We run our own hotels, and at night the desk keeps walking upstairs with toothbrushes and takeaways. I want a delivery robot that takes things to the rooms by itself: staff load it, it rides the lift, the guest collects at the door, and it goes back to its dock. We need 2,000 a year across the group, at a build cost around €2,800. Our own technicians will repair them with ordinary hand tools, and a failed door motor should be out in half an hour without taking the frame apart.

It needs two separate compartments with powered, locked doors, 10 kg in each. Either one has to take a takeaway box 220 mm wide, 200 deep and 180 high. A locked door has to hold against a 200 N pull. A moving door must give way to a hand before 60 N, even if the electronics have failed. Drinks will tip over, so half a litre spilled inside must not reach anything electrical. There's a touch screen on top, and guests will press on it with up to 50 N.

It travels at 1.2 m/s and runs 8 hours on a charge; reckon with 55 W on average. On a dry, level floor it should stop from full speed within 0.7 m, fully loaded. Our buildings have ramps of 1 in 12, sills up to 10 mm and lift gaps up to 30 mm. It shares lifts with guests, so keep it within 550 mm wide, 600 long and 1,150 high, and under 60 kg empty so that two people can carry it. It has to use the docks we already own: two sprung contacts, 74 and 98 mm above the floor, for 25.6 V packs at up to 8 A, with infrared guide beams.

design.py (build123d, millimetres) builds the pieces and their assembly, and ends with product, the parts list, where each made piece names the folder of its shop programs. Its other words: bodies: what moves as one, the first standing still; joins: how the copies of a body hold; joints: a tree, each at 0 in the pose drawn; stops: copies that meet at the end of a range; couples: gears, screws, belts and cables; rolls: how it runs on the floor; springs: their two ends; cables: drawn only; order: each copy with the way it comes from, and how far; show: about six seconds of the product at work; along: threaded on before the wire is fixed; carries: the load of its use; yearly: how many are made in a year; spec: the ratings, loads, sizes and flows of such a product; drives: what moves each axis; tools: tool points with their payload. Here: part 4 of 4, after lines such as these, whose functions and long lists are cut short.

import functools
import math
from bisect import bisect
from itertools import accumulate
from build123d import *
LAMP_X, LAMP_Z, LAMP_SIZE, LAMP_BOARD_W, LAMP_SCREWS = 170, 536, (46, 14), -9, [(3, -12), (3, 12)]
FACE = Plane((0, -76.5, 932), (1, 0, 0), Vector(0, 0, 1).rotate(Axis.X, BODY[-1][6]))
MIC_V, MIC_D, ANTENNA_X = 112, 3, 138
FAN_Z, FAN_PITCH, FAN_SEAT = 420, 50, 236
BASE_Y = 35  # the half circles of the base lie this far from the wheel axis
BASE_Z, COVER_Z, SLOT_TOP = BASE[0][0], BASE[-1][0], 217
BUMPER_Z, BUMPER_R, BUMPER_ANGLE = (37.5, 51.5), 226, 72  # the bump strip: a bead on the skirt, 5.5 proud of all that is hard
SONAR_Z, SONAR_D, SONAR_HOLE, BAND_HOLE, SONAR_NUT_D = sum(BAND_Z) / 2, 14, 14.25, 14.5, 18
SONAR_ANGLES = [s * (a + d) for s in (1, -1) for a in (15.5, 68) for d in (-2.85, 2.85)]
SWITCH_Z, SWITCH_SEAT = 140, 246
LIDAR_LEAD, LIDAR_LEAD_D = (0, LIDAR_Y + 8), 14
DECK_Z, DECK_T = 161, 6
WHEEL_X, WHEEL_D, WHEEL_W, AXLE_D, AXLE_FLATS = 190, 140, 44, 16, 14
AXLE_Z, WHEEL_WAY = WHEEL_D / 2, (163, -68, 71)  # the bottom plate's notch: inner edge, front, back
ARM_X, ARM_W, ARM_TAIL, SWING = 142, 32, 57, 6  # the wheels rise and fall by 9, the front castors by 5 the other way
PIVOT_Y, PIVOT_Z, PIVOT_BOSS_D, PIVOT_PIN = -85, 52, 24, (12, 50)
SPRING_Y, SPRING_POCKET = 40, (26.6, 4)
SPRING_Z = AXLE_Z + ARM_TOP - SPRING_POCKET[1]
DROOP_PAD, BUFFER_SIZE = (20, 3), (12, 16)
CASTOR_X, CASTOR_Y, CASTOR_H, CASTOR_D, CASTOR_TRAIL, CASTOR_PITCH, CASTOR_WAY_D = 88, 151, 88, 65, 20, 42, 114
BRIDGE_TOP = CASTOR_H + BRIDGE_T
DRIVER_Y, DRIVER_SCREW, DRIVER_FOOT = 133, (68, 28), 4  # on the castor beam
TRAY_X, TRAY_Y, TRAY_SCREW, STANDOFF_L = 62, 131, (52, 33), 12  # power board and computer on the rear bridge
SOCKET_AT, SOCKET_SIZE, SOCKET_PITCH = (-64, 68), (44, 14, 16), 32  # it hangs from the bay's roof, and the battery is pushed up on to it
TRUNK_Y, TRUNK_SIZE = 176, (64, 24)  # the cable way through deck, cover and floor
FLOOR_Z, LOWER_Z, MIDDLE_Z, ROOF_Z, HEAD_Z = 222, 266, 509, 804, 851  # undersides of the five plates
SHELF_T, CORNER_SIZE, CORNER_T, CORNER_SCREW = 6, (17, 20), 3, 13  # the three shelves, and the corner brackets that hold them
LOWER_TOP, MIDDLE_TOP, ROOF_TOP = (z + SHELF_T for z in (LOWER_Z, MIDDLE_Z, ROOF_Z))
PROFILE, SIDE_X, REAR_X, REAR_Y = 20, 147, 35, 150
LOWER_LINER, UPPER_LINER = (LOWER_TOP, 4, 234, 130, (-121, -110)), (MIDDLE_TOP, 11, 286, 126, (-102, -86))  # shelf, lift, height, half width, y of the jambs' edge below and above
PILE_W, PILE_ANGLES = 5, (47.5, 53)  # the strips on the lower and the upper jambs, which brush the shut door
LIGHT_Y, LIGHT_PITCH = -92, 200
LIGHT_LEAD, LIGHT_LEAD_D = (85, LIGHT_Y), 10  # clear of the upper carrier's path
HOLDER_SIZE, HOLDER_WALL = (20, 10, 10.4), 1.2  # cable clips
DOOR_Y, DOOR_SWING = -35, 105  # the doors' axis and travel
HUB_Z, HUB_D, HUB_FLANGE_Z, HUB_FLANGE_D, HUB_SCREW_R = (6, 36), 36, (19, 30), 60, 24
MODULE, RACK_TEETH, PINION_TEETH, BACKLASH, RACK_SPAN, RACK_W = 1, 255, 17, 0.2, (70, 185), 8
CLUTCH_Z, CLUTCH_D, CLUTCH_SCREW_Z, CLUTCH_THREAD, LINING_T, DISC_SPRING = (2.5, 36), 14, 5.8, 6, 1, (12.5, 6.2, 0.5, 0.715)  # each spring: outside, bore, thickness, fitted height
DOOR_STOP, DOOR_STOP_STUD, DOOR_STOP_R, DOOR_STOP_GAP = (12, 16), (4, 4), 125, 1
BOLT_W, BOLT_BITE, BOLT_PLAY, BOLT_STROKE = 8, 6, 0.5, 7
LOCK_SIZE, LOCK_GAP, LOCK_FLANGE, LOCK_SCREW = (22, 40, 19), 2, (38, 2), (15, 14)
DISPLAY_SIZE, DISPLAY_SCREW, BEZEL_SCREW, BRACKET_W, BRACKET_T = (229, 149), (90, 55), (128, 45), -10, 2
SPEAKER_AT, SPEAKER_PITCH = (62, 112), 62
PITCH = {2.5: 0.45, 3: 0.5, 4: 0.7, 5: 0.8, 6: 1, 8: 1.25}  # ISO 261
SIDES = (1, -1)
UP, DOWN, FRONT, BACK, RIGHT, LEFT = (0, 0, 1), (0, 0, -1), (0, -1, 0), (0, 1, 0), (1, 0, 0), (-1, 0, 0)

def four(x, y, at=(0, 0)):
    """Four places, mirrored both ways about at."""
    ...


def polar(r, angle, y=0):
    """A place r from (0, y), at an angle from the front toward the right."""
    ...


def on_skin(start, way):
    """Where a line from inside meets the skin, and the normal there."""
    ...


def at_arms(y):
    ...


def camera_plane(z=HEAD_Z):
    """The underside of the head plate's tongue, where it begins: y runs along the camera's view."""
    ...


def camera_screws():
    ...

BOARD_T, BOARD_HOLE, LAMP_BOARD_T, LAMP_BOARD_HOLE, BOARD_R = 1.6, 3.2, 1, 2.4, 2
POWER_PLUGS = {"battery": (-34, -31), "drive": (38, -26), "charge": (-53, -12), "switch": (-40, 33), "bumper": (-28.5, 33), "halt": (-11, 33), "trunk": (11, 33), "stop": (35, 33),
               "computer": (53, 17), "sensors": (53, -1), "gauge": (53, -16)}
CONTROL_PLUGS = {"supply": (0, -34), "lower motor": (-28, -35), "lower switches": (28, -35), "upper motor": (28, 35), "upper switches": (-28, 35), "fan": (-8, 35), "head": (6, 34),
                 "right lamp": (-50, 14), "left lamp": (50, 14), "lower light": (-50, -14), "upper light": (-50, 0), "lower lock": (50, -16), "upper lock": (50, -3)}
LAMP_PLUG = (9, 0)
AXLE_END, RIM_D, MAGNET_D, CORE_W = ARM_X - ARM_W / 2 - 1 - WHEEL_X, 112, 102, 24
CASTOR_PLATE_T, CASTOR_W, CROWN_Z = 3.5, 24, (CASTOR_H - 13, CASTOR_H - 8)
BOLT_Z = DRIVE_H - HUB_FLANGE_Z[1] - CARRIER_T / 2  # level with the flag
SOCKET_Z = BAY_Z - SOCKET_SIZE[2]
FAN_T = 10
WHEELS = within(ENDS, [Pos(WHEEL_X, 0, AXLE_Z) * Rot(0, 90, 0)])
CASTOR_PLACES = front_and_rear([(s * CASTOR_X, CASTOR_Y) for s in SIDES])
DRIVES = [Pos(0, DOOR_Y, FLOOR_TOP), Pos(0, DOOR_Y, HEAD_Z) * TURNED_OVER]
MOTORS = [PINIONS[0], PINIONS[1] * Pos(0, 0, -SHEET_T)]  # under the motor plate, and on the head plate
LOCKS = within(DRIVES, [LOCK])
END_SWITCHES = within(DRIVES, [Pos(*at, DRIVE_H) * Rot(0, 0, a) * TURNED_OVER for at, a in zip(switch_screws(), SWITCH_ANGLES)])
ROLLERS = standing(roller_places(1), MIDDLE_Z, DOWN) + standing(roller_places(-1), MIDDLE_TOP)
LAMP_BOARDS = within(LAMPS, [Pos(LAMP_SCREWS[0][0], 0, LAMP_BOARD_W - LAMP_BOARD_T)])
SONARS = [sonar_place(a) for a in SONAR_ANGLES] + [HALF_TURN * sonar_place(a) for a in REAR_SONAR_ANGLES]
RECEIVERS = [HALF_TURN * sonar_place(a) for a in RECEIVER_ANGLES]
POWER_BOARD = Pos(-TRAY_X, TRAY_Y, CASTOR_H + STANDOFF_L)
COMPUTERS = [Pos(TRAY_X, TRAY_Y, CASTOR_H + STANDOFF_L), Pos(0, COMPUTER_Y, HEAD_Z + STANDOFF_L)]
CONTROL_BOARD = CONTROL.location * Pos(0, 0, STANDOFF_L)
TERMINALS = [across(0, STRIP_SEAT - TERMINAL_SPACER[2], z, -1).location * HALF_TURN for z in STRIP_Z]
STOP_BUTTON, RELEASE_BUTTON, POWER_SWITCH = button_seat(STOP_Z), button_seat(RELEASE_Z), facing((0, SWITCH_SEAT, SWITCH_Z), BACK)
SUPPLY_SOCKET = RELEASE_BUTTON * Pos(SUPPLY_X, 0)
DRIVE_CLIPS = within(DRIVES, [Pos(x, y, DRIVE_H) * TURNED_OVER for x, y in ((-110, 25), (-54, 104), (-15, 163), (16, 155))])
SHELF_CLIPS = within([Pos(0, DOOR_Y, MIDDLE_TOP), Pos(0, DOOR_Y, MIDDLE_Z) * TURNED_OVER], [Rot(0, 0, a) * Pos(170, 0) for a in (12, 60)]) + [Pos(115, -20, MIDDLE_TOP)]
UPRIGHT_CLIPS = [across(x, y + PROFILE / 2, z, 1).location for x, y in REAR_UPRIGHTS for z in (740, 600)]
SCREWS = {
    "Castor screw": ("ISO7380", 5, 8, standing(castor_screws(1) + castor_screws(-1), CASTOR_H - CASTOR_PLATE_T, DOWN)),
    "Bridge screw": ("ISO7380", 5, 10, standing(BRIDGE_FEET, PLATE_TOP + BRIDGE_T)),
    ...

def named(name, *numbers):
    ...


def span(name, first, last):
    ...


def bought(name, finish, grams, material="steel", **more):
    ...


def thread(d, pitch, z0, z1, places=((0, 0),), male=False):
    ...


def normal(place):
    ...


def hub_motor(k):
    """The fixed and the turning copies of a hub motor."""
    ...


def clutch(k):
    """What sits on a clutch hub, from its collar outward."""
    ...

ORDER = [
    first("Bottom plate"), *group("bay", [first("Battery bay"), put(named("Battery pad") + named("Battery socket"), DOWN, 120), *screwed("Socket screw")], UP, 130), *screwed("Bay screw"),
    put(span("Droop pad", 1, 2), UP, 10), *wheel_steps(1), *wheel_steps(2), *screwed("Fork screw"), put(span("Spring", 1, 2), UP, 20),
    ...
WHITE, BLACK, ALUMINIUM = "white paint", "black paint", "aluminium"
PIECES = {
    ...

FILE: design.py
    "Disc spring": bought("disc spring DIN 2093 B 12.5, 12.5 x 6.2 x 0.5, 0.85 high when free", "blackened steel", 0.4),
    "Shelf pin": bought("slotted spring pin ISO 8752 4 x 24", "blackened steel", 1.5),
    "Motor pin": bought("slotted spring pin ISO 8752 6 x 10", "blackened steel", 1.3),
    "Shell washer": bought("thick washer DIN 7349 M4, 4.3 x 12 x 1.6", "zinc steel", 1.2),
    "Liner washer": bought("bonded sealing washer M4, 4.1 x 9 x 1.5, stainless with EPDM", "stainless steel", 0.4),
    **{f"{door} pile strip": bought(f"self-adhesive pile strip {PILE_W} x 3.5, {height - lift} long", "dark grey felt", 1, "felt") for door, (_, lift, height, _, _) in (("Lower", LOWER_LINER), ("Upper", UPPER_LINER))},
    "Door stop": bought("steel stop pin 12 x 16 with polyurethane jacket 90 Shore A, core 8, steel foot, hexagon socket and M4 stud", "#b9772a plastic", 8,
                        threads=thread(DOOR_STOP_STUD[0], PITCH[DOOR_STOP_STUD[0]], 0, -DOOR_STOP_STUD[1], male=True)),
    "Buffer": bought("rubber buffer 12 x 16 with M3 stud", "black rubber", 4, "rubber", threads=thread(3, 0.5, 0, -4, male=True)),
    "End switch": bought("flat inductive proximity switch 24 V NPN, range 2.5", "black plastic", 8, "plastic"),  # it sees the steel flag across 1 mm, and is never touched
    "Bump strip": bought("self-adhesive pressure-sensitive safety edge 14 x 12, 540 long, four-wire, 24 V 30 mA", "black rubber", 70, "rubber"),
    "Battery": bought("slide-in LiFePO4 battery pack 25.6 V 20 Ah with handle, BMS protection, fuse, thermistor and RS485 gauge", "#2864b4 plastic", 5000, "plastic"),
    "Battery socket": bought("floating blind-mate battery socket, 2 x 40 A and 2 signal contacts, with guide pins and leads", "black plastic", 25, "plastic",
                             threads=thread(3, 0.5, SOCKET_SIZE[2], SOCKET_SIZE[2] - 8, [(s * SOCKET_PITCH / 2, 0) for s in SIDES])),
    "Servo driver": bought("two-channel hub motor servo driver 24 V 15 A, 30 A peak, CAN, with logic supply, two brake outputs and two halt inputs", "black paint", 430, "aluminium"),
    "Computer": bought("single-board computer 24 V 10 W with wide-range input, heat sink, Wi-Fi and 4G", "#2c3a34 plastic", 190, "aluminium"),
    "Lidar": bought("lidar 5 V 1.5 W, 25 m", "#0c0e1c plastic", 50, "plastic"),
    "Sonar": bought("ultrasonic sensor M14 x 1, 5 V, RS485", ALUMINIUM, 6, "plastic", inside="black plastic", threads=thread(SONAR_D, 1, 0, -15, male=True)),
    "Dock receiver": bought("infrared docking receiver M14 x 1, 5 V, RS485", "#0c0c14 plastic", 5, "plastic", threads=thread(SONAR_D, 1, 0, -15, male=True)),
    "Sonar nut": bought("knurled ring nut M14 x 1", "black plastic", 1, "plastic", threads=thread(SONAR_D, 1, 0, 4)),
    **{f"{name} grommet": bought(f"rubber grommet for a hole of {size}", "black rubber", grams, "rubber") for name, size, grams in (
        ("Deck", "64 x 24 in 6 mm sheet", 2), ("Floor", "64 x 24 in 3 mm sheet", 1), ("Lidar", "14", 0.5), ("Light", "10", 0.3), ("Head", "44", 1))},
    "Depth camera": bought("depth camera module 5 V 2 W USB", "black plastic", 35, "aluminium", threads=thread(3, 0.5, 0, -5, camera_screws())),
    "Display": bought("touch display 10.1 inch 1280 x 800 12 V 5 W, for bonding to a cover lens", "black plastic", 420, "glass", threads=thread(3, 0.5, BRACKET_W, -4, four(*DISPLAY_SCREW))),
    "Microphone": bought("microphone array module 5 V USB, self-adhesive", "green plastic", 6, "plastic"),
    "Antenna": bought("self-adhesive antenna for Wi-Fi and 4G", "black plastic", 2, "plastic"),
    "Speaker": bought("boxed speaker 4 ohm 5 W", "black plastic", 55, "plastic"),
    "Light": bought("LED light bar 12 V 1.5 W", "white plastic", 20, "plastic"),
    "Fan": bought("fan 60 x 10 12 V 1.5 W", "black plastic", 25, "plastic"),
    "Stop button": bought("emergency stop button 22 mm, latching, 2 NC, 24 V 3 A", "red plastic", 45, "plastic", threads=thread(22, 1, 0, -16, male=True)),
    "Stop nut": bought("panel nut M22 x 1", "black plastic", 2, "plastic", threads=thread(22, 1, 0, 4)),
    "Release button": bought("flush push button 16 mm, momentary, 1 NO, 24 V 3 A", "stainless steel", 14, threads=thread(16, 1, 0, -14, male=True)),
    "Release nut": bought("panel nut M16 x 1", "black plastic", 1, "plastic", threads=thread(16, 1, 0, 4)),
    "Supply socket": bought("DC socket 5.5 x 2.1, 24 V 2 A, M8 x 0.75, with rubber cap", "black plastic", 5, "plastic", threads=thread(8, 0.75, 0, -12, male=True)),
    "Supply nut": bought("panel nut M8 x 0.75", "black plastic", 1, "plastic", threads=thread(8, 0.75, 0, 4)),
    "Power switch": bought("round rocker switch 20 mm 24 V 10 A", "black plastic", 8, "plastic", threads=thread(20, 1, 0, -14, male=True)),
    "Switch nut": bought("panel nut M20 x 1", "black plastic", 2, "plastic", threads=thread(20, 1, 0, 4)),
    "Ring terminal": bought("crimp ring terminal M4 2.5 mm2", "tin", 1, "copper"),
    "Terminal spacer": bought("brass spacer 7 x 4.2 x 4", "brass", 1, "brass"),
    "Cable clip": bought("self-adhesive cable clip 20 x 10", "white plastic", 1, "PA6"),
    "Corner bracket": bought("die-cast corner bracket 20 x 20 x 17 for slot 6", ALUMINIUM, 7, "aluminium"),
    "T-nut": bought("T-slot nut M5 with spring ball, slot 6", "zinc steel", 3, threads=thread(5, 0.8, -0.4, -5.6)),
    "Washer": {"bought": "ISO7089 M6"},
    "Clutch nut": {"bought": f"ISO7040 M{CLUTCH_THREAD}"},
    "Pivot pin": {"bought": "ISO2338 {}x{}".format(*PIVOT_PIN)},
    "Droop pad": {"bought": "FOOT {}x{}".format(*DROOP_PAD)},
    "Standoff": {"bought": f"STANDOFF M3x{STANDOFF_L}"},
    "Door nut": {"bought": "CLINCH M3"},
    "Plate nut": {"bought": "CLINCH M4"},
    "Door insert": {"bought": "INSERT M3x4"},
    "Hatch insert": {"bought": "INSERT M3x6"},
    **{name: {"bought": f"{standard} {'M' * (standard != 'TAPPING')}{d}x{length}"} for name, (standard, d, length, _) in SCREWS.items()},
}

HANDS, DOORS = ("right", "left"), ("lower", "upper")
CASTOR_NAMES = [f"{end} {side} castor" for end, sides in (("rear", HANDS), ("front", HANDS[::-1])) for side in sides]
ROLLER_NAMES = [f"{door} roller {k}" for door in DOORS for k in (1, 2, 3, 4)]
DOOR_PARTS = [[*named("Lower door"), *named("Lower carrier"), *span("Lower door screw", 1, 3), *span("Door nut", 1, 3)],
              [*named("Upper door"), *named("Upper carrier"), *span("Upper door screw", 1, 4), *span("Door insert", 1, 4)]]
BODIES, JOINTS = {"frame": named("Bottom plate")}, []


def joint(name, kind, on, at, axis, parts, **more):
    BODIES[name] = parts
    JOINTS.append({"name": name, "type": kind, "on": on, "moves": name, "at": list(at), "axis": list(axis), **more})


joint("bogie", "hinge", "frame", (ARM_X, PIVOT_Y, PIVOT_Z), RIGHT,
      [*span("Swing arm", 1, 2), *span("Axle cap", 1, 2), *span("Bush", 1, 4), *span("Cap screw", 1, 8), *hub_motor(1)[0], *hub_motor(2)[0], *named("Castor beam"), *span("Beam screw", 1, 8),
       *named("Castor plate", 3, 4), *span("Castor screw", 9, 16), *named("Servo driver"), *span("Driver screw", 1, 4)], range=[-SWING, SWING])
for k, side in enumerate(HANDS, 1):
    joint(f"{side} wheel", "hinge", "bogie", WHEELS[k - 1].position, (1, 0, 0), hub_motor(k)[1])
for k, (name, (x, y)) in enumerate(zip(CASTOR_NAMES, CASTOR_PLACES), 1):
    joint(name, "hinge", "frame" if y > 0 else "bogie", (x, y, sum(CROWN_Z) / 2), UP, named("Castor fork", k))
    joint(f"{name} wheel", "hinge", name, (x, y + CASTOR_TRAIL, CASTOR_D / 2), (1, 0, 0), named("Castor wheel", k))
for k, (door, at) in enumerate(zip(DOORS, DRIVES), 1):
    joint(f"{door} lock", "slide", "frame", (LOCKS[k - 1] * Pos(0, LOCK_SIZE[1] / 4, BOLT_Z)).position, BACK, named("Lock bolt", k), range=[0, BOLT_STROKE])
    joint(f"{door} door", "hinge", "frame", (at * Pos(0, 0, sum(HUB_Z) / 2)).position, normal(at),
          [*DOOR_PARTS[k - 1], *named("Door hub", k), *named("Door rack", k), *named("Bearing outer", 2 * k - 1, 2 * k), *span("Hub screw", 8 * k - 7, 8 * k)],
          range=[0, DOOR_SWING], after={f"{door} lock": BOLT_STROKE}, holds_by=[f"Lock bolt-{k}", f"{door.title()} carrier-1"])
    joint(f"{door} pinion", "hinge", "frame", MOTORS[k - 1].position, normal(at), [*named("Gearmotor shaft", k), *named("Clutch hub", k), *named("Pinion screw", k), *clutch(k)])
for k, (name, at) in enumerate(zip(ROLLER_NAMES, ROLLERS), 1):
    joint(name, "hinge", "frame", (at * Pos(0, 0, 5)).position, UP, named("Roller", k))

JOINS = [
    *[[f"{part}-{k}", f"{seat}-{(k + 1) // 2}", "press"] for part, seat in (("Bush", "Swing arm"), ("Bearing outer", "Door hub")) for k in range(1, 5)],
    *[[f"Pivot pin-{k}", f"Pivot fork-{k}", "press"] for k in (1, 2)],
    *[[f"Motor pin-{k}", "Floor plate-1", "press"] for k in (1, 2)],
    *[[f"Shelf pin-{k}", upright_, "press"] for k, upright_ in enumerate(named("Rear upright", 1, 2) + named("Side upright", 2, 1), 1)],
    *[[f"{part}-{k}", f"{sheet}-1", "press"] for part, sheet, ks in (  # self-clinching: the sheet flows into a groove of the shank
        ("Standoff", "Castor bridge", range(1, 9)), ("Standoff", "Head plate", range(9, 13)), ("Standoff", "Board carrier", range(13, 17)),
        ("Plate nut", "Floor plate", range(1, 3)), ("Plate nut", "Head plate", range(3, 9)), ("Door nut", "Lower carrier", range(1, 4))) for k in ks],
    *[[f"{part} insert-{k}", f"{shell}-1", "press"] for part, shell in (("Door", "Upper door"), ("Hatch", "Rear shell")) for k in range(1, 5)],  # knurled, and melted in
    *[[f"{name} grommet-{k}", f"{sheet}-1", "press"] for name, k, sheet in (  # buttoned into their holes
        ("Deck", 1, "Deck"), ("Lidar", 1, "Deck"), ("Floor", 1, "Floor plate"), ("Light", 1, "Middle shelf"), ("Light", 2, "Roof"), ("Head", 1, "Display bracket"))],
    ["Sensor band-1", "Front base shell-1", "snap"],  # until the sonars' nuts clamp it
    ["Battery pad-1", "Battery bay-1", "glue"],
    ["Bump strip-1", "Skirt-1", "glue"],
    ["Drain pipe-1", "Base cover-1", "glue"],
    *[[f"{door} pile strip-{k}", f"{door} liner-1", "glue"] for door in ("Lower", "Upper") for k in (1, 2)],
    ["Face lens-1", "Display-1", "glue"],  # clear adhesive over the whole screen, so that no air lies between finger and sensor
    *[[f"Droop pad-{k}", "Bottom plate-1", "glue"] for k in (1, 2)],
    *[[f"Cable clip-{k}", base, "glue"] for k, base in enumerate(
        ["Deck-1"] * 2 + ["Lower shelf-1"] * 4 + ["Roof-1"] * 4 + ["Middle shelf-1"] * 5 + named("Rear upright", 1, 1, 2, 2), 1)],
    *[[part, "Bezel-1", "glue"] for part in ("Face lens-1", "Microphone-1", "Antenna-1", "Antenna-2")],
    *[[part, "Front shell-1", "glue"] for part in ("Camera window-1", "Lamp lens-1", "Lamp lens-2")],
]


def cable(d, *corners, finish="black rubber", on="frame", end=None):
    """A cable along corner points, rounded to five diameters where there is room. on: the body that carries it; end: another that holds its last end."""
    p = [Vector(c) for c in corners]
    ways, runs = [(b - a).normalized() for a, b in zip(p, p[1:])], [(b - a).length for a, b in zip(p, p[1:])]
    turns = [0, *[math.tan(math.radians(a.get_angle(b)) / 2) for a, b in zip(ways, ways[1:])], 0]
    through = [(p[0], ways[0])]
    for k in range(1, len(p) - 1):
        back = turns[k] * min(5 * d, runs[k - 1] / (turns[k - 1] + turns[k]), runs[k] / (turns[k] + turns[k + 1]))
        through += [(p[k] - ways[k - 1] * back, ways[k - 1]), (p[k] + ways[k] * back, ways[k])]
    through.append((p[-1], ways[-1]))
    through = [point for k, point in enumerate(through) if not k or (point[0] - through[k - 1][0]).length > 1]
    return {"d": d, "finish": finish, "through": [[end if end and k >= len(through) - 3 else on, [round(v, 2) for v in at], [round(v, 4) for v in way]] for k, (at, way) in enumerate(through)]}


def pair(apart, *corners):
    """A red and a black core side by side."""
    return [cable(1.3, *[Vector(c) + Vector(apart) * s for c in corners], finish=finish) for s, finish in zip(SIDES, (RED, "black rubber"))]


def spot(place, x=0, y=0, z=0):
    return (place * Pos(x, y, z)).position


def from_power(plug, z):
    """Up from a plug of the power board to height z."""
    at = spot(POWER_BOARD, *POWER_PLUGS[plug], BOARD_T)
    return at, (at.X, at.Y, z)


def into_control(plug, y):
    """From depth y into a plug of the control board."""
    at = spot(CONTROL_BOARD, *CONTROL_PLUGS[plug], BOARD_T)
    return (at.X, y, at.Z), at


def into_computer(k, x, z):
    """Down from height z into a socket of the base's (0) or the head's (1) computer."""
    at = spot(COMPUTERS[k], x, 30, 15)
    return (at.X, at.Y, z), at


def into_driver(x, z):
    return (x, 31 - DRIVER_Y, z), (x, 31 - DRIVER_Y, BRIDGE_TOP + 24)


def behind(sensor, side):
    """Out of the back of a sonar or dock receiver: its two leads lie one above the other."""
    return [spot(sensor, z=-depth) + Vector(0, 0, 2 * side) for depth in (15, 26)]


def from_socket(x):
    return SOCKET_AT[0] + x, SOCKET_AT[1] + SOCKET_SIZE[1] / 2, SOCKET_Z + 7


def held(clip, x=0, way=1):
    """Through a cable clip, x from its middle."""
    return [spot(clip, x, way * y, HOLDER_SIZE[2] / 2) for y in (-14, 14)]


def up_the_back(side, x):
    """Up through both clips of the right (0) or left (1) rear upright."""
    return [held(UPRIGHT_CLIPS[2 * side + 1], x, -1)[0], held(UPRIGHT_CLIPS[2 * side], x, -1)[1]]


def past_the_lock(k, x):
    """Through three clips of the lower (0) or upper (1) drive, between its lock and the lower pinion's place."""
    return [at for clip in DRIVE_CLIPS[4 * k:4 * k + 3] for at in held(clip, x)]


def switch_lead(k, end):
    """From the lower (0) or upper (1) door's end switch for shut (0) or open (1), out between the rear uprights."""
    switch = END_SWITCHES[2 * k + end]
    return spot(switch, 0, -7, 3.5), spot(switch, 0, -33, 3.5), *(past_the_lock(k, 0) if end else held(DRIVE_CLIPS[4 * k + 3]))


def lock_lead(k):
    return spot(LOCKS[k], -7, LOCK_SIZE[1], 3), spot(LOCKS[k], -7, LOCK_SIZE[1] + 18, 3), *held(DRIVE_CLIPS[4 * k + 2], -4)


def light_lead(z):
    """Up from a light through the shelf whose underside is z, and out to the right."""
    return (*LIGHT_LEAD, z), (*LIGHT_LEAD, z + SHELF_T + 6.5), (115, LIGHT_Y + 12, z + SHELF_T + 5.2)


def lamp_lead(k, s):
    """From a lamp on to the face of the middle shelf that no door passes on that side."""
    at, out = on_skin((0, DOOR_Y, LAMP_Z - 3), (*polar(1, s * 68), 0))
    first, second = held(SHELF_CLIPS[2 * k], 2), held(SHELF_CLIPS[2 * k + 1], 2)
    level = lambda r, angle: (*polar(r, s * angle, DOOR_Y), first[0].Z)
    return (spot(LAMP_BOARDS[k], LAMP_PLUG[0], 0, 2), spot(LAMP_BOARDS[k], 19, 0, 2), at - out * 8, level(194, 74), level(176, 80), *first, level(174, 126), *second,
            (s * 60, 136, first[0].Z), (s * 60, 172, first[0].Z), (s * 62, 190, 440))


FRONT_SONARS = sorted(range(8), key=SONAR_ANGLES.__getitem__)
HANG_Z = DECK_Z - HOLDER_SIZE[2] / 2  # the base's long cables hang in the clips under the deck
RED, BLUE, GREY = "red plastic", "blue plastic", "grey plastic"

# Rails, all from the 25.6 V 20 Ah battery (29.2 V when full) through its socket and the power board's 30 A fuse, behind which a suppressor diode clamps them:
#   DRIVE   25.6 V, 15 A (30 A for seconds), through relay K1, which closes once a resistor has charged the driver: servo driver and its brake outputs, 2 x 2.5 mm2
#   +24V    25.6 V, 5 A fuse, through the power switch: both computers, the driver's logic, converters, locks, end switches, bump strip
#   STOP    25.6 V, 2 A, behind the stop button's first contact: the door motors through the trunk, and the relay's coil
#   +12V    12 V, 1 A, R-78C (42 V in) on the control board: lamps, lights, fan
#   +5V     5 V, 1 A, R-78C on the power board: sonars and dock receivers. The control board makes its own 5 V, for controller and encoders
# Charging: the strips feed 8 A through a 15 A fuse and an ideal diode, so they are dead until docked. Two dividers tell the base's computer that the strips, and DRIVE, are live
# Stop button, 4 cores of 7: its second contact takes 24 V off the driver's halt input, and the driver brakes with 3 N m a wheel, its limit for any stop.
#   A capacitor holds K1 for two seconds, since a loaded stop down a ramp takes 1.7; K1 then cuts DRIVE, and the brakes fall. The computers stay on
# Brakes, 24 V 0.4 A each: the driver's two outputs lift them and hold them at half voltage, by 2 cores of each motor's cable.
# Release button, 2 more cores: while it is held, it feeds both brakes from before the power switch through two diodes of the power board, so that the robot can be pushed
# Supply socket, the last core for its 0 V: it feeds the release button through a diode in its lead, and a diode on the power board keeps its 24 V out of the flat battery
# Bump strip, 4 cores: 24 V passes through its two electrodes to the driver's forward halt input, and is lost if it is pressed or a core breaks
# Hub motors with Hall sensors and encoders: servo driver, a cable through each axle (3 x 1.5 mm2, brake and signals). Motors and driver ride on the bogie; the driver's three leads flex with it
# Door motors with encoders: DRV8871 on the control board, a 6-core cable each; its 1 A limit gives 32 N at the door's edge. End switches: inputs of that board, 3 cores each
# Locks, 24 V 0.3 A: a MOSFET with its flyback diode on the control board, 2 cores each; they draw current only while a door leaves or reaches its shut place
# Servo driver: CAN to the base's computer. Sonars and dock receivers, in one chain of 4 cores, battery gauge and control board: RS485 to that computer. Lidar: USB to that computer
# Camera, microphone, display, speaker, antennas: fed by the head's computer, which is joined to the base's by Ethernet. Lamps, lights and fan: outputs of the control board
# The leads of rear base shell, stop button and fan hang in loops, so that their covers stand 200 off while they are plugged
# Each lead ends in a keyed plug that fits no socket of another voltage; the leads are drawn into the sockets without them
CABLES = [
    cable(6, from_socket(-12), *from_power("battery", from_socket(0)[2])[::-1], finish=RED),
    cable(2.5, from_socket(14), (-50, 92, 143.5), (-9, 92, 143.5), *from_power("gauge", 130)[::-1], finish=GREY),
    cable(6, *from_power("drive", HANG_Z), (-117.5, 105, HANG_Z), (-117.5, 31 - DRIVER_Y, HANG_Z), *into_driver(-45, HANG_Z), finish=RED, end="bogie"),
    cable(4, *from_power("halt", 142), (-123, 128, HANG_Z), (-123, -112, HANG_Z), (-36, -112, HANG_Z), *into_driver(-20, 145), finish="yellow plastic", end="bogie"),
    *[cable(6, (s * (WHEEL_X + AXLE_END), 0, AXLE_Z), (s * 104, 0, AXLE_Z), (s * 106, 0, 120), (s * 126, -48, 122), (s * 122, -DRIVER_Y, 110), (s * 61, -DRIVER_Y, 108), on="bogie") for s in SIDES],
    *[cable(3, spot(at, -16, 0, 2.6), spot(at, -28, 0, 2.6), (x, 224, spot(at).Z), (x, 218, z), (-66, 218, z), (-132, 176, z), (-132, 140, z + 12), *from_power("charge", z + 12)[::-1], finish=finish)
      for at, x, z, finish in zip(TERMINALS, (78, 66), (122, 118), ("black rubber", RED))],
    cable(4, spot(POWER_SWITCH, z=-22), (0, 209, SWITCH_Z), (0, 209, 56), (-28, 209, 56), (-28, 207, 130), (-44, 184, 134), (-84, 180, 134), *from_power("switch", 134)[::-1]),
    cable(4, *from_power("computer", 136), *into_computer(0, -18, 136)),
    cable(4, *into_computer(0, 20, 150)[::-1], (116.5, 110, HANG_Z), (116.5, 31 - DRIVER_Y, HANG_Z), *into_driver(45, HANG_Z), finish=GREY, end="bogie"),
    cable(4, (*LIDAR_LEAD, COVER_Z), (*LIDAR_LEAD, 146), (30, -165, 148), (123, -125, HANG_Z), (123, 125, HANG_Z), *into_computer(0, 36, 150)),
    cable(2.5, *[(*polar(r, -48, -BASE_Y), z) for r, z in ((215.6, BUMPER_Z[1]), (212, 100), (180, 112), (180, 146))], (-127, -100, HANG_Z + 1.5), (-127, 140, HANG_Z + 1.5), *from_power("bumper", 150)[::-1]),
    cable(3, *from_power("sensors", 140), (160, 128, 138), (150, 162, 134), (100, 184, 132), *behind(SONARS[8], -1)[::-1], finish=GREY),
    *[cable(3, *behind(a, side), *behind(b, side)[::-1], finish=GREY) for a, b, side in ((SONARS[8], RECEIVERS[0], 1), (RECEIVERS[1], SONARS[9], 1))],
    cable(3, *behind(RECEIVERS[0], -1), (20, 218, 127), (-20, 218, 127), *behind(RECEIVERS[1], -1)[::-1], finish=GREY),
    cable(3, *behind(SONARS[9], -1), (-104, 184, 140), (-168, 136, 140), (-168, 136, 52), (-168, 98, 52), (-168, 98, 150), (-127, 72, HANG_Z - 1.5), (-127, -72, HANG_Z - 1.5),
          *behind(SONARS[FRONT_SONARS[0]], -1)[::-1], finish=GREY),
    *[cable(3, *behind(SONARS[a], side), *[(*polar(192, (SONAR_ANGLES[a] + SONAR_ANGLES[b]) / 2 + turn, -BASE_Y), SONAR_Z + 2 * side) for turn in (-12, 12) if SONAR_ANGLES[b] - SONAR_ANGLES[a] > 40],
            *behind(SONARS[b], side)[::-1], finish=GREY) for a, b, side in zip(FRONT_SONARS, FRONT_SONARS[1:], SIDES * 4)],
    cable(7, *from_power("trunk", 122), (-18, TRUNK_Y, 150), (-18, TRUNK_Y, 240), (0, 203, 295), *into_control("supply", 203)),
    cable(5, *from_power("stop", 116), (-8, 170, 142), (-8, 170, 232), (-6, REAR_Y, 280), (-6, REAR_Y, 455), (-10, 168, 500), (-35, 168, 555), up_the_back(1, 0)[0],
          (-35, 165.2, 782), (-35, 200, 782), (-35, 200, 660), (0, 200, 660), (0, 200, 785),
          (-38, 184, 835), (-42, 180, 872), (-42, 148, 890), spot(STOP_BUTTON, -42, -4, -66), spot(STOP_BUTTON, z=-66), spot(STOP_BUTTON, z=-45), finish="yellow plastic"),
    cable(3, spot(STOP_BUTTON, 0, -6, -45), spot(STOP_BUTTON, 0, -6, -60), spot(RELEASE_BUTTON, z=-55), spot(RELEASE_BUTTON, z=-26)),
    cable(2, spot(RELEASE_BUTTON, -3, -5, -26), spot(RELEASE_BUTTON, -3, -5, -42), spot(SUPPLY_SOCKET, z=-42), spot(SUPPLY_SOCKET, z=-20)),
    cable(5, *into_computer(0, -34, 126)[::-1], (6, 170, 150), (6, 170, 232), (6, REAR_Y, 280), (6, REAR_Y, 455), (10, 168, 500), (40, 168, 550), *up_the_back(0, 5.3),
          (40, 178, 830), (38, 178, 870), (29, 130, 872), (16, 30, 899), (12, 0, 899), *into_computer(1, 12, 899), finish=BLUE),
    cable(4, *into_control("head", 195)[::-1], (-8, 192, 490), (-29.5, 172, 560), *up_the_back(1, 5.5), (0, 182, 830), (8, 182, 868), (21, 135, 868), (21, 85, 880), (4, 35, 903), (0, 0, 903),
          *into_computer(1, 0, 903)),
    cable(4, spot(MOTORS[0], 68, 3, -1.6), spot(MOTORS[0], 68, 3, 18), (-58, 150, 243), (-52, 202, 243), (28, 202, 243), (28, 195, 300), *into_control("lower motor", 195)),
    cable(4, spot(MOTORS[1], 74, 3, -12.6), (-94, 104, 866.6), (-80, 138, 866), (-55, 145, 864), (-52, 182, 862), (-46, 180, 810), *up_the_back(1, -5.5)[::-1], (-28, 195, 490), *into_control("upper motor", 195)),
    cable(3, *switch_lead(0, 0), (16, 180, 261), (12, 184, 305), (-26, 190, 325), *into_control("lower switches", 192), finish=GREY),
    cable(3, *switch_lead(0, 1), (-17, 166, 261), (-30, 188, 275), *into_control("lower switches", 188), finish=GREY),
    cable(2.5, *lock_lead(0), (-13, 168, 255), (-48, 180, 256), (-56, 188, 300), (-56, 188, 350), *into_control("lower lock", 188)),
    cable(3, *switch_lead(1, 0), (-16, 168, 815), (28, 170, 775), *up_the_back(0, -7)[::-1], (28, 192, 490), *into_control("upper switches", 192), finish=GREY),
    cable(3, *switch_lead(1, 1), (15, 178, 815), (31.4, 172, 780), *up_the_back(0, -3.6)[::-1], (28, 188, 490), *into_control("upper switches", 188), finish=GREY),
    cable(2.5, *lock_lead(1), (11, 184, 815), (35, 176, 778), *[at + Vector(0, 2.6, 0) for at in up_the_back(0, 0)[::-1]], (30, 200, 530), (-58, 200, 440), (-58, 200, 395), *into_control("upper lock", 196)),
    *[core for k, (s, side) in enumerate(zip(SIDES, HANDS)) for core in pair((0, 0, 0.7), *lamp_lead(k, s), *into_control(f"{side} lamp", 190))],
    cable(2.5, *light_lead(MIDDLE_Z), *held(SHELF_CLIPS[4]), (118, 86, 520), *held(SHELF_CLIPS[1], -3), (55, 132, 520), (55, 172, 520), (66, 186, 420), *into_control("lower light", 186)),
    cable(2.5, *light_lead(ROOF_Z), *past_the_lock(1, 4.5), (19.5, 176, 815), (35, 170, 780), *up_the_back(0, 0)[::-1],
          (46, 186, 500), (58, 186, 420), *into_control("upper light", 186)),
    cable(2.5, (22, FAN_SEAT - FAN_T, FAN_Z + 20), (22, 212, FAN_Z + 20), (46, 212, FAN_Z), (46, 212, 315), (-20, 212, 315), (-20, 212, 400), *into_control("fan", 208)),
    cable(4, *into_computer(1, -30, 908)[::-1], spot(FACE.location, -30, 30, -9)),

    cable(3, spot(camera_plane().location, -33, 22, -6), spot(camera_plane().location, -56, 22, -6), (62, -150, 861), (64, -105, 863), (66, -60, 897), *into_computer(1, 36, 897)),
    cable(3, (SPEAKER_AT[0], SPEAKER_AT[1] - 14, 874), (SPEAKER_AT[0], 78, 874), (10, 25, 912), (10, -6, 912), *into_computer(1, 22, 912)),
    cable(3, spot(FACE.location, 0, MIC_V, -1.5), spot(FACE.location, 0, MIC_V, -25), (-10, 30, 908), *into_computer(1, -12, 908)),
    *[cable(1.5, spot(FACE.location, s * ANTENNA_X, 0, 1.5), spot(FACE.location, s * ANTENNA_X, 0, -28), *into_computer(1, s * 40, 904)) for s in SIDES],
]

product = {
    "name": "Hotel delivery robot",
    "yearly": 2000,
    "pieces": PIECES,
    "bodies": BODIES,
    "joins": JOINS,
    "joints": JOINTS,
    "stops": [{"joint": "bogie", "at": at, "between": [f"Swing arm-{k}", stop]} for k in (1, 2) for at, stop in ((-SWING, f"Droop pad-{k}"), (SWING, f"Buffer-{k}"))],
    "springs": [{"copy": f"Spring-{k}", "from": ["bogie", [x, y, SPRING_Z]], "to": ["frame", [x, y, DECK_Z]]} for k, (x, y) in enumerate(at_arms(SPRING_Y), 1)],
    "couples": [{"follows": f"{door} pinion", "drive": f"{door} door", "ratio": -RACK_TEETH / PINION_TEETH, "between": [f"Door pinion-{k}", f"Door rack-{k}"]} for k, door in enumerate(DOORS, 1)],
    "drives": [*[{"joint": f"{side} wheel", "by": [f"Hub stator-{k}", f"Hub rotor-{k}"], "rated": 5, "peak": 10, "speed": 984, "brake": True} for k, side in enumerate(HANDS, 1)],
               *[{"joint": f"{door} door", "by": [f"Gearmotor-{k}", f"Gearmotor shaft-{k}"], "rated": 1.6, "peak": 5, "speed": 40, "brake": True} for k, door in enumerate(DOORS, 1)],  # no brake, but a worm that locks itself; the clutch slips at 7.5 N m
               *[{"joint": f"{door} lock", "by": [f"Lock body-{k}", f"Lock bolt-{k}"], "rated": 2, "peak": 5, "speed": 100} for k, door in enumerate(DOORS, 1)]],  # the door motor eases the flag off the bolt first
    "rolls": {"along": list(FRONT), "wheels": [*[[f"{side} wheel", f"Tyre-{k}"] for k, side in enumerate(HANDS, 1)], *[[f"{name} wheel", f"Castor wheel-{k}"] for k, name in enumerate(CASTOR_NAMES, 1)]]},
    "tools": [{"on": f"{liner_} liner-1", "at": [0, DOOR_Y, z + 90], "payload_kg": 10} for liner_, z in (("Lower", LOWER_TOP), ("Upper", MIDDLE_TOP))],
    "carries": [{"on": ["Lower liner-1"], "newtons": 100}, {"on": ["Upper liner-1"], "newtons": 100}],
    "cables": CABLES,
    "order": ORDER,
    "show": [{"move": {"roll": 500}, "seconds": 1.6}, {"light": True, "seconds": 0.4}, {"move": {f"{door} lock": BOLT_STROKE for door in DOORS}, "seconds": 0.2},
             {"move": {"upper door": DOOR_SWING}, "seconds": 1.3}, {"move": {"lower door": DOOR_SWING}, "seconds": 1.3}, {"move": {"upper door": 0, "lower door": 0}, "seconds": 1.3},
             {"move": {f"{door} lock": 0 for door in DOORS}, "seconds": 0.2}, {"move": {"roll": 0}, "seconds": 1.4}],
    "spec": {"size": [472, 520, 1007], "grams": 50000, "volts": 25.6, "watts": 55, "run_hours": 8},
}
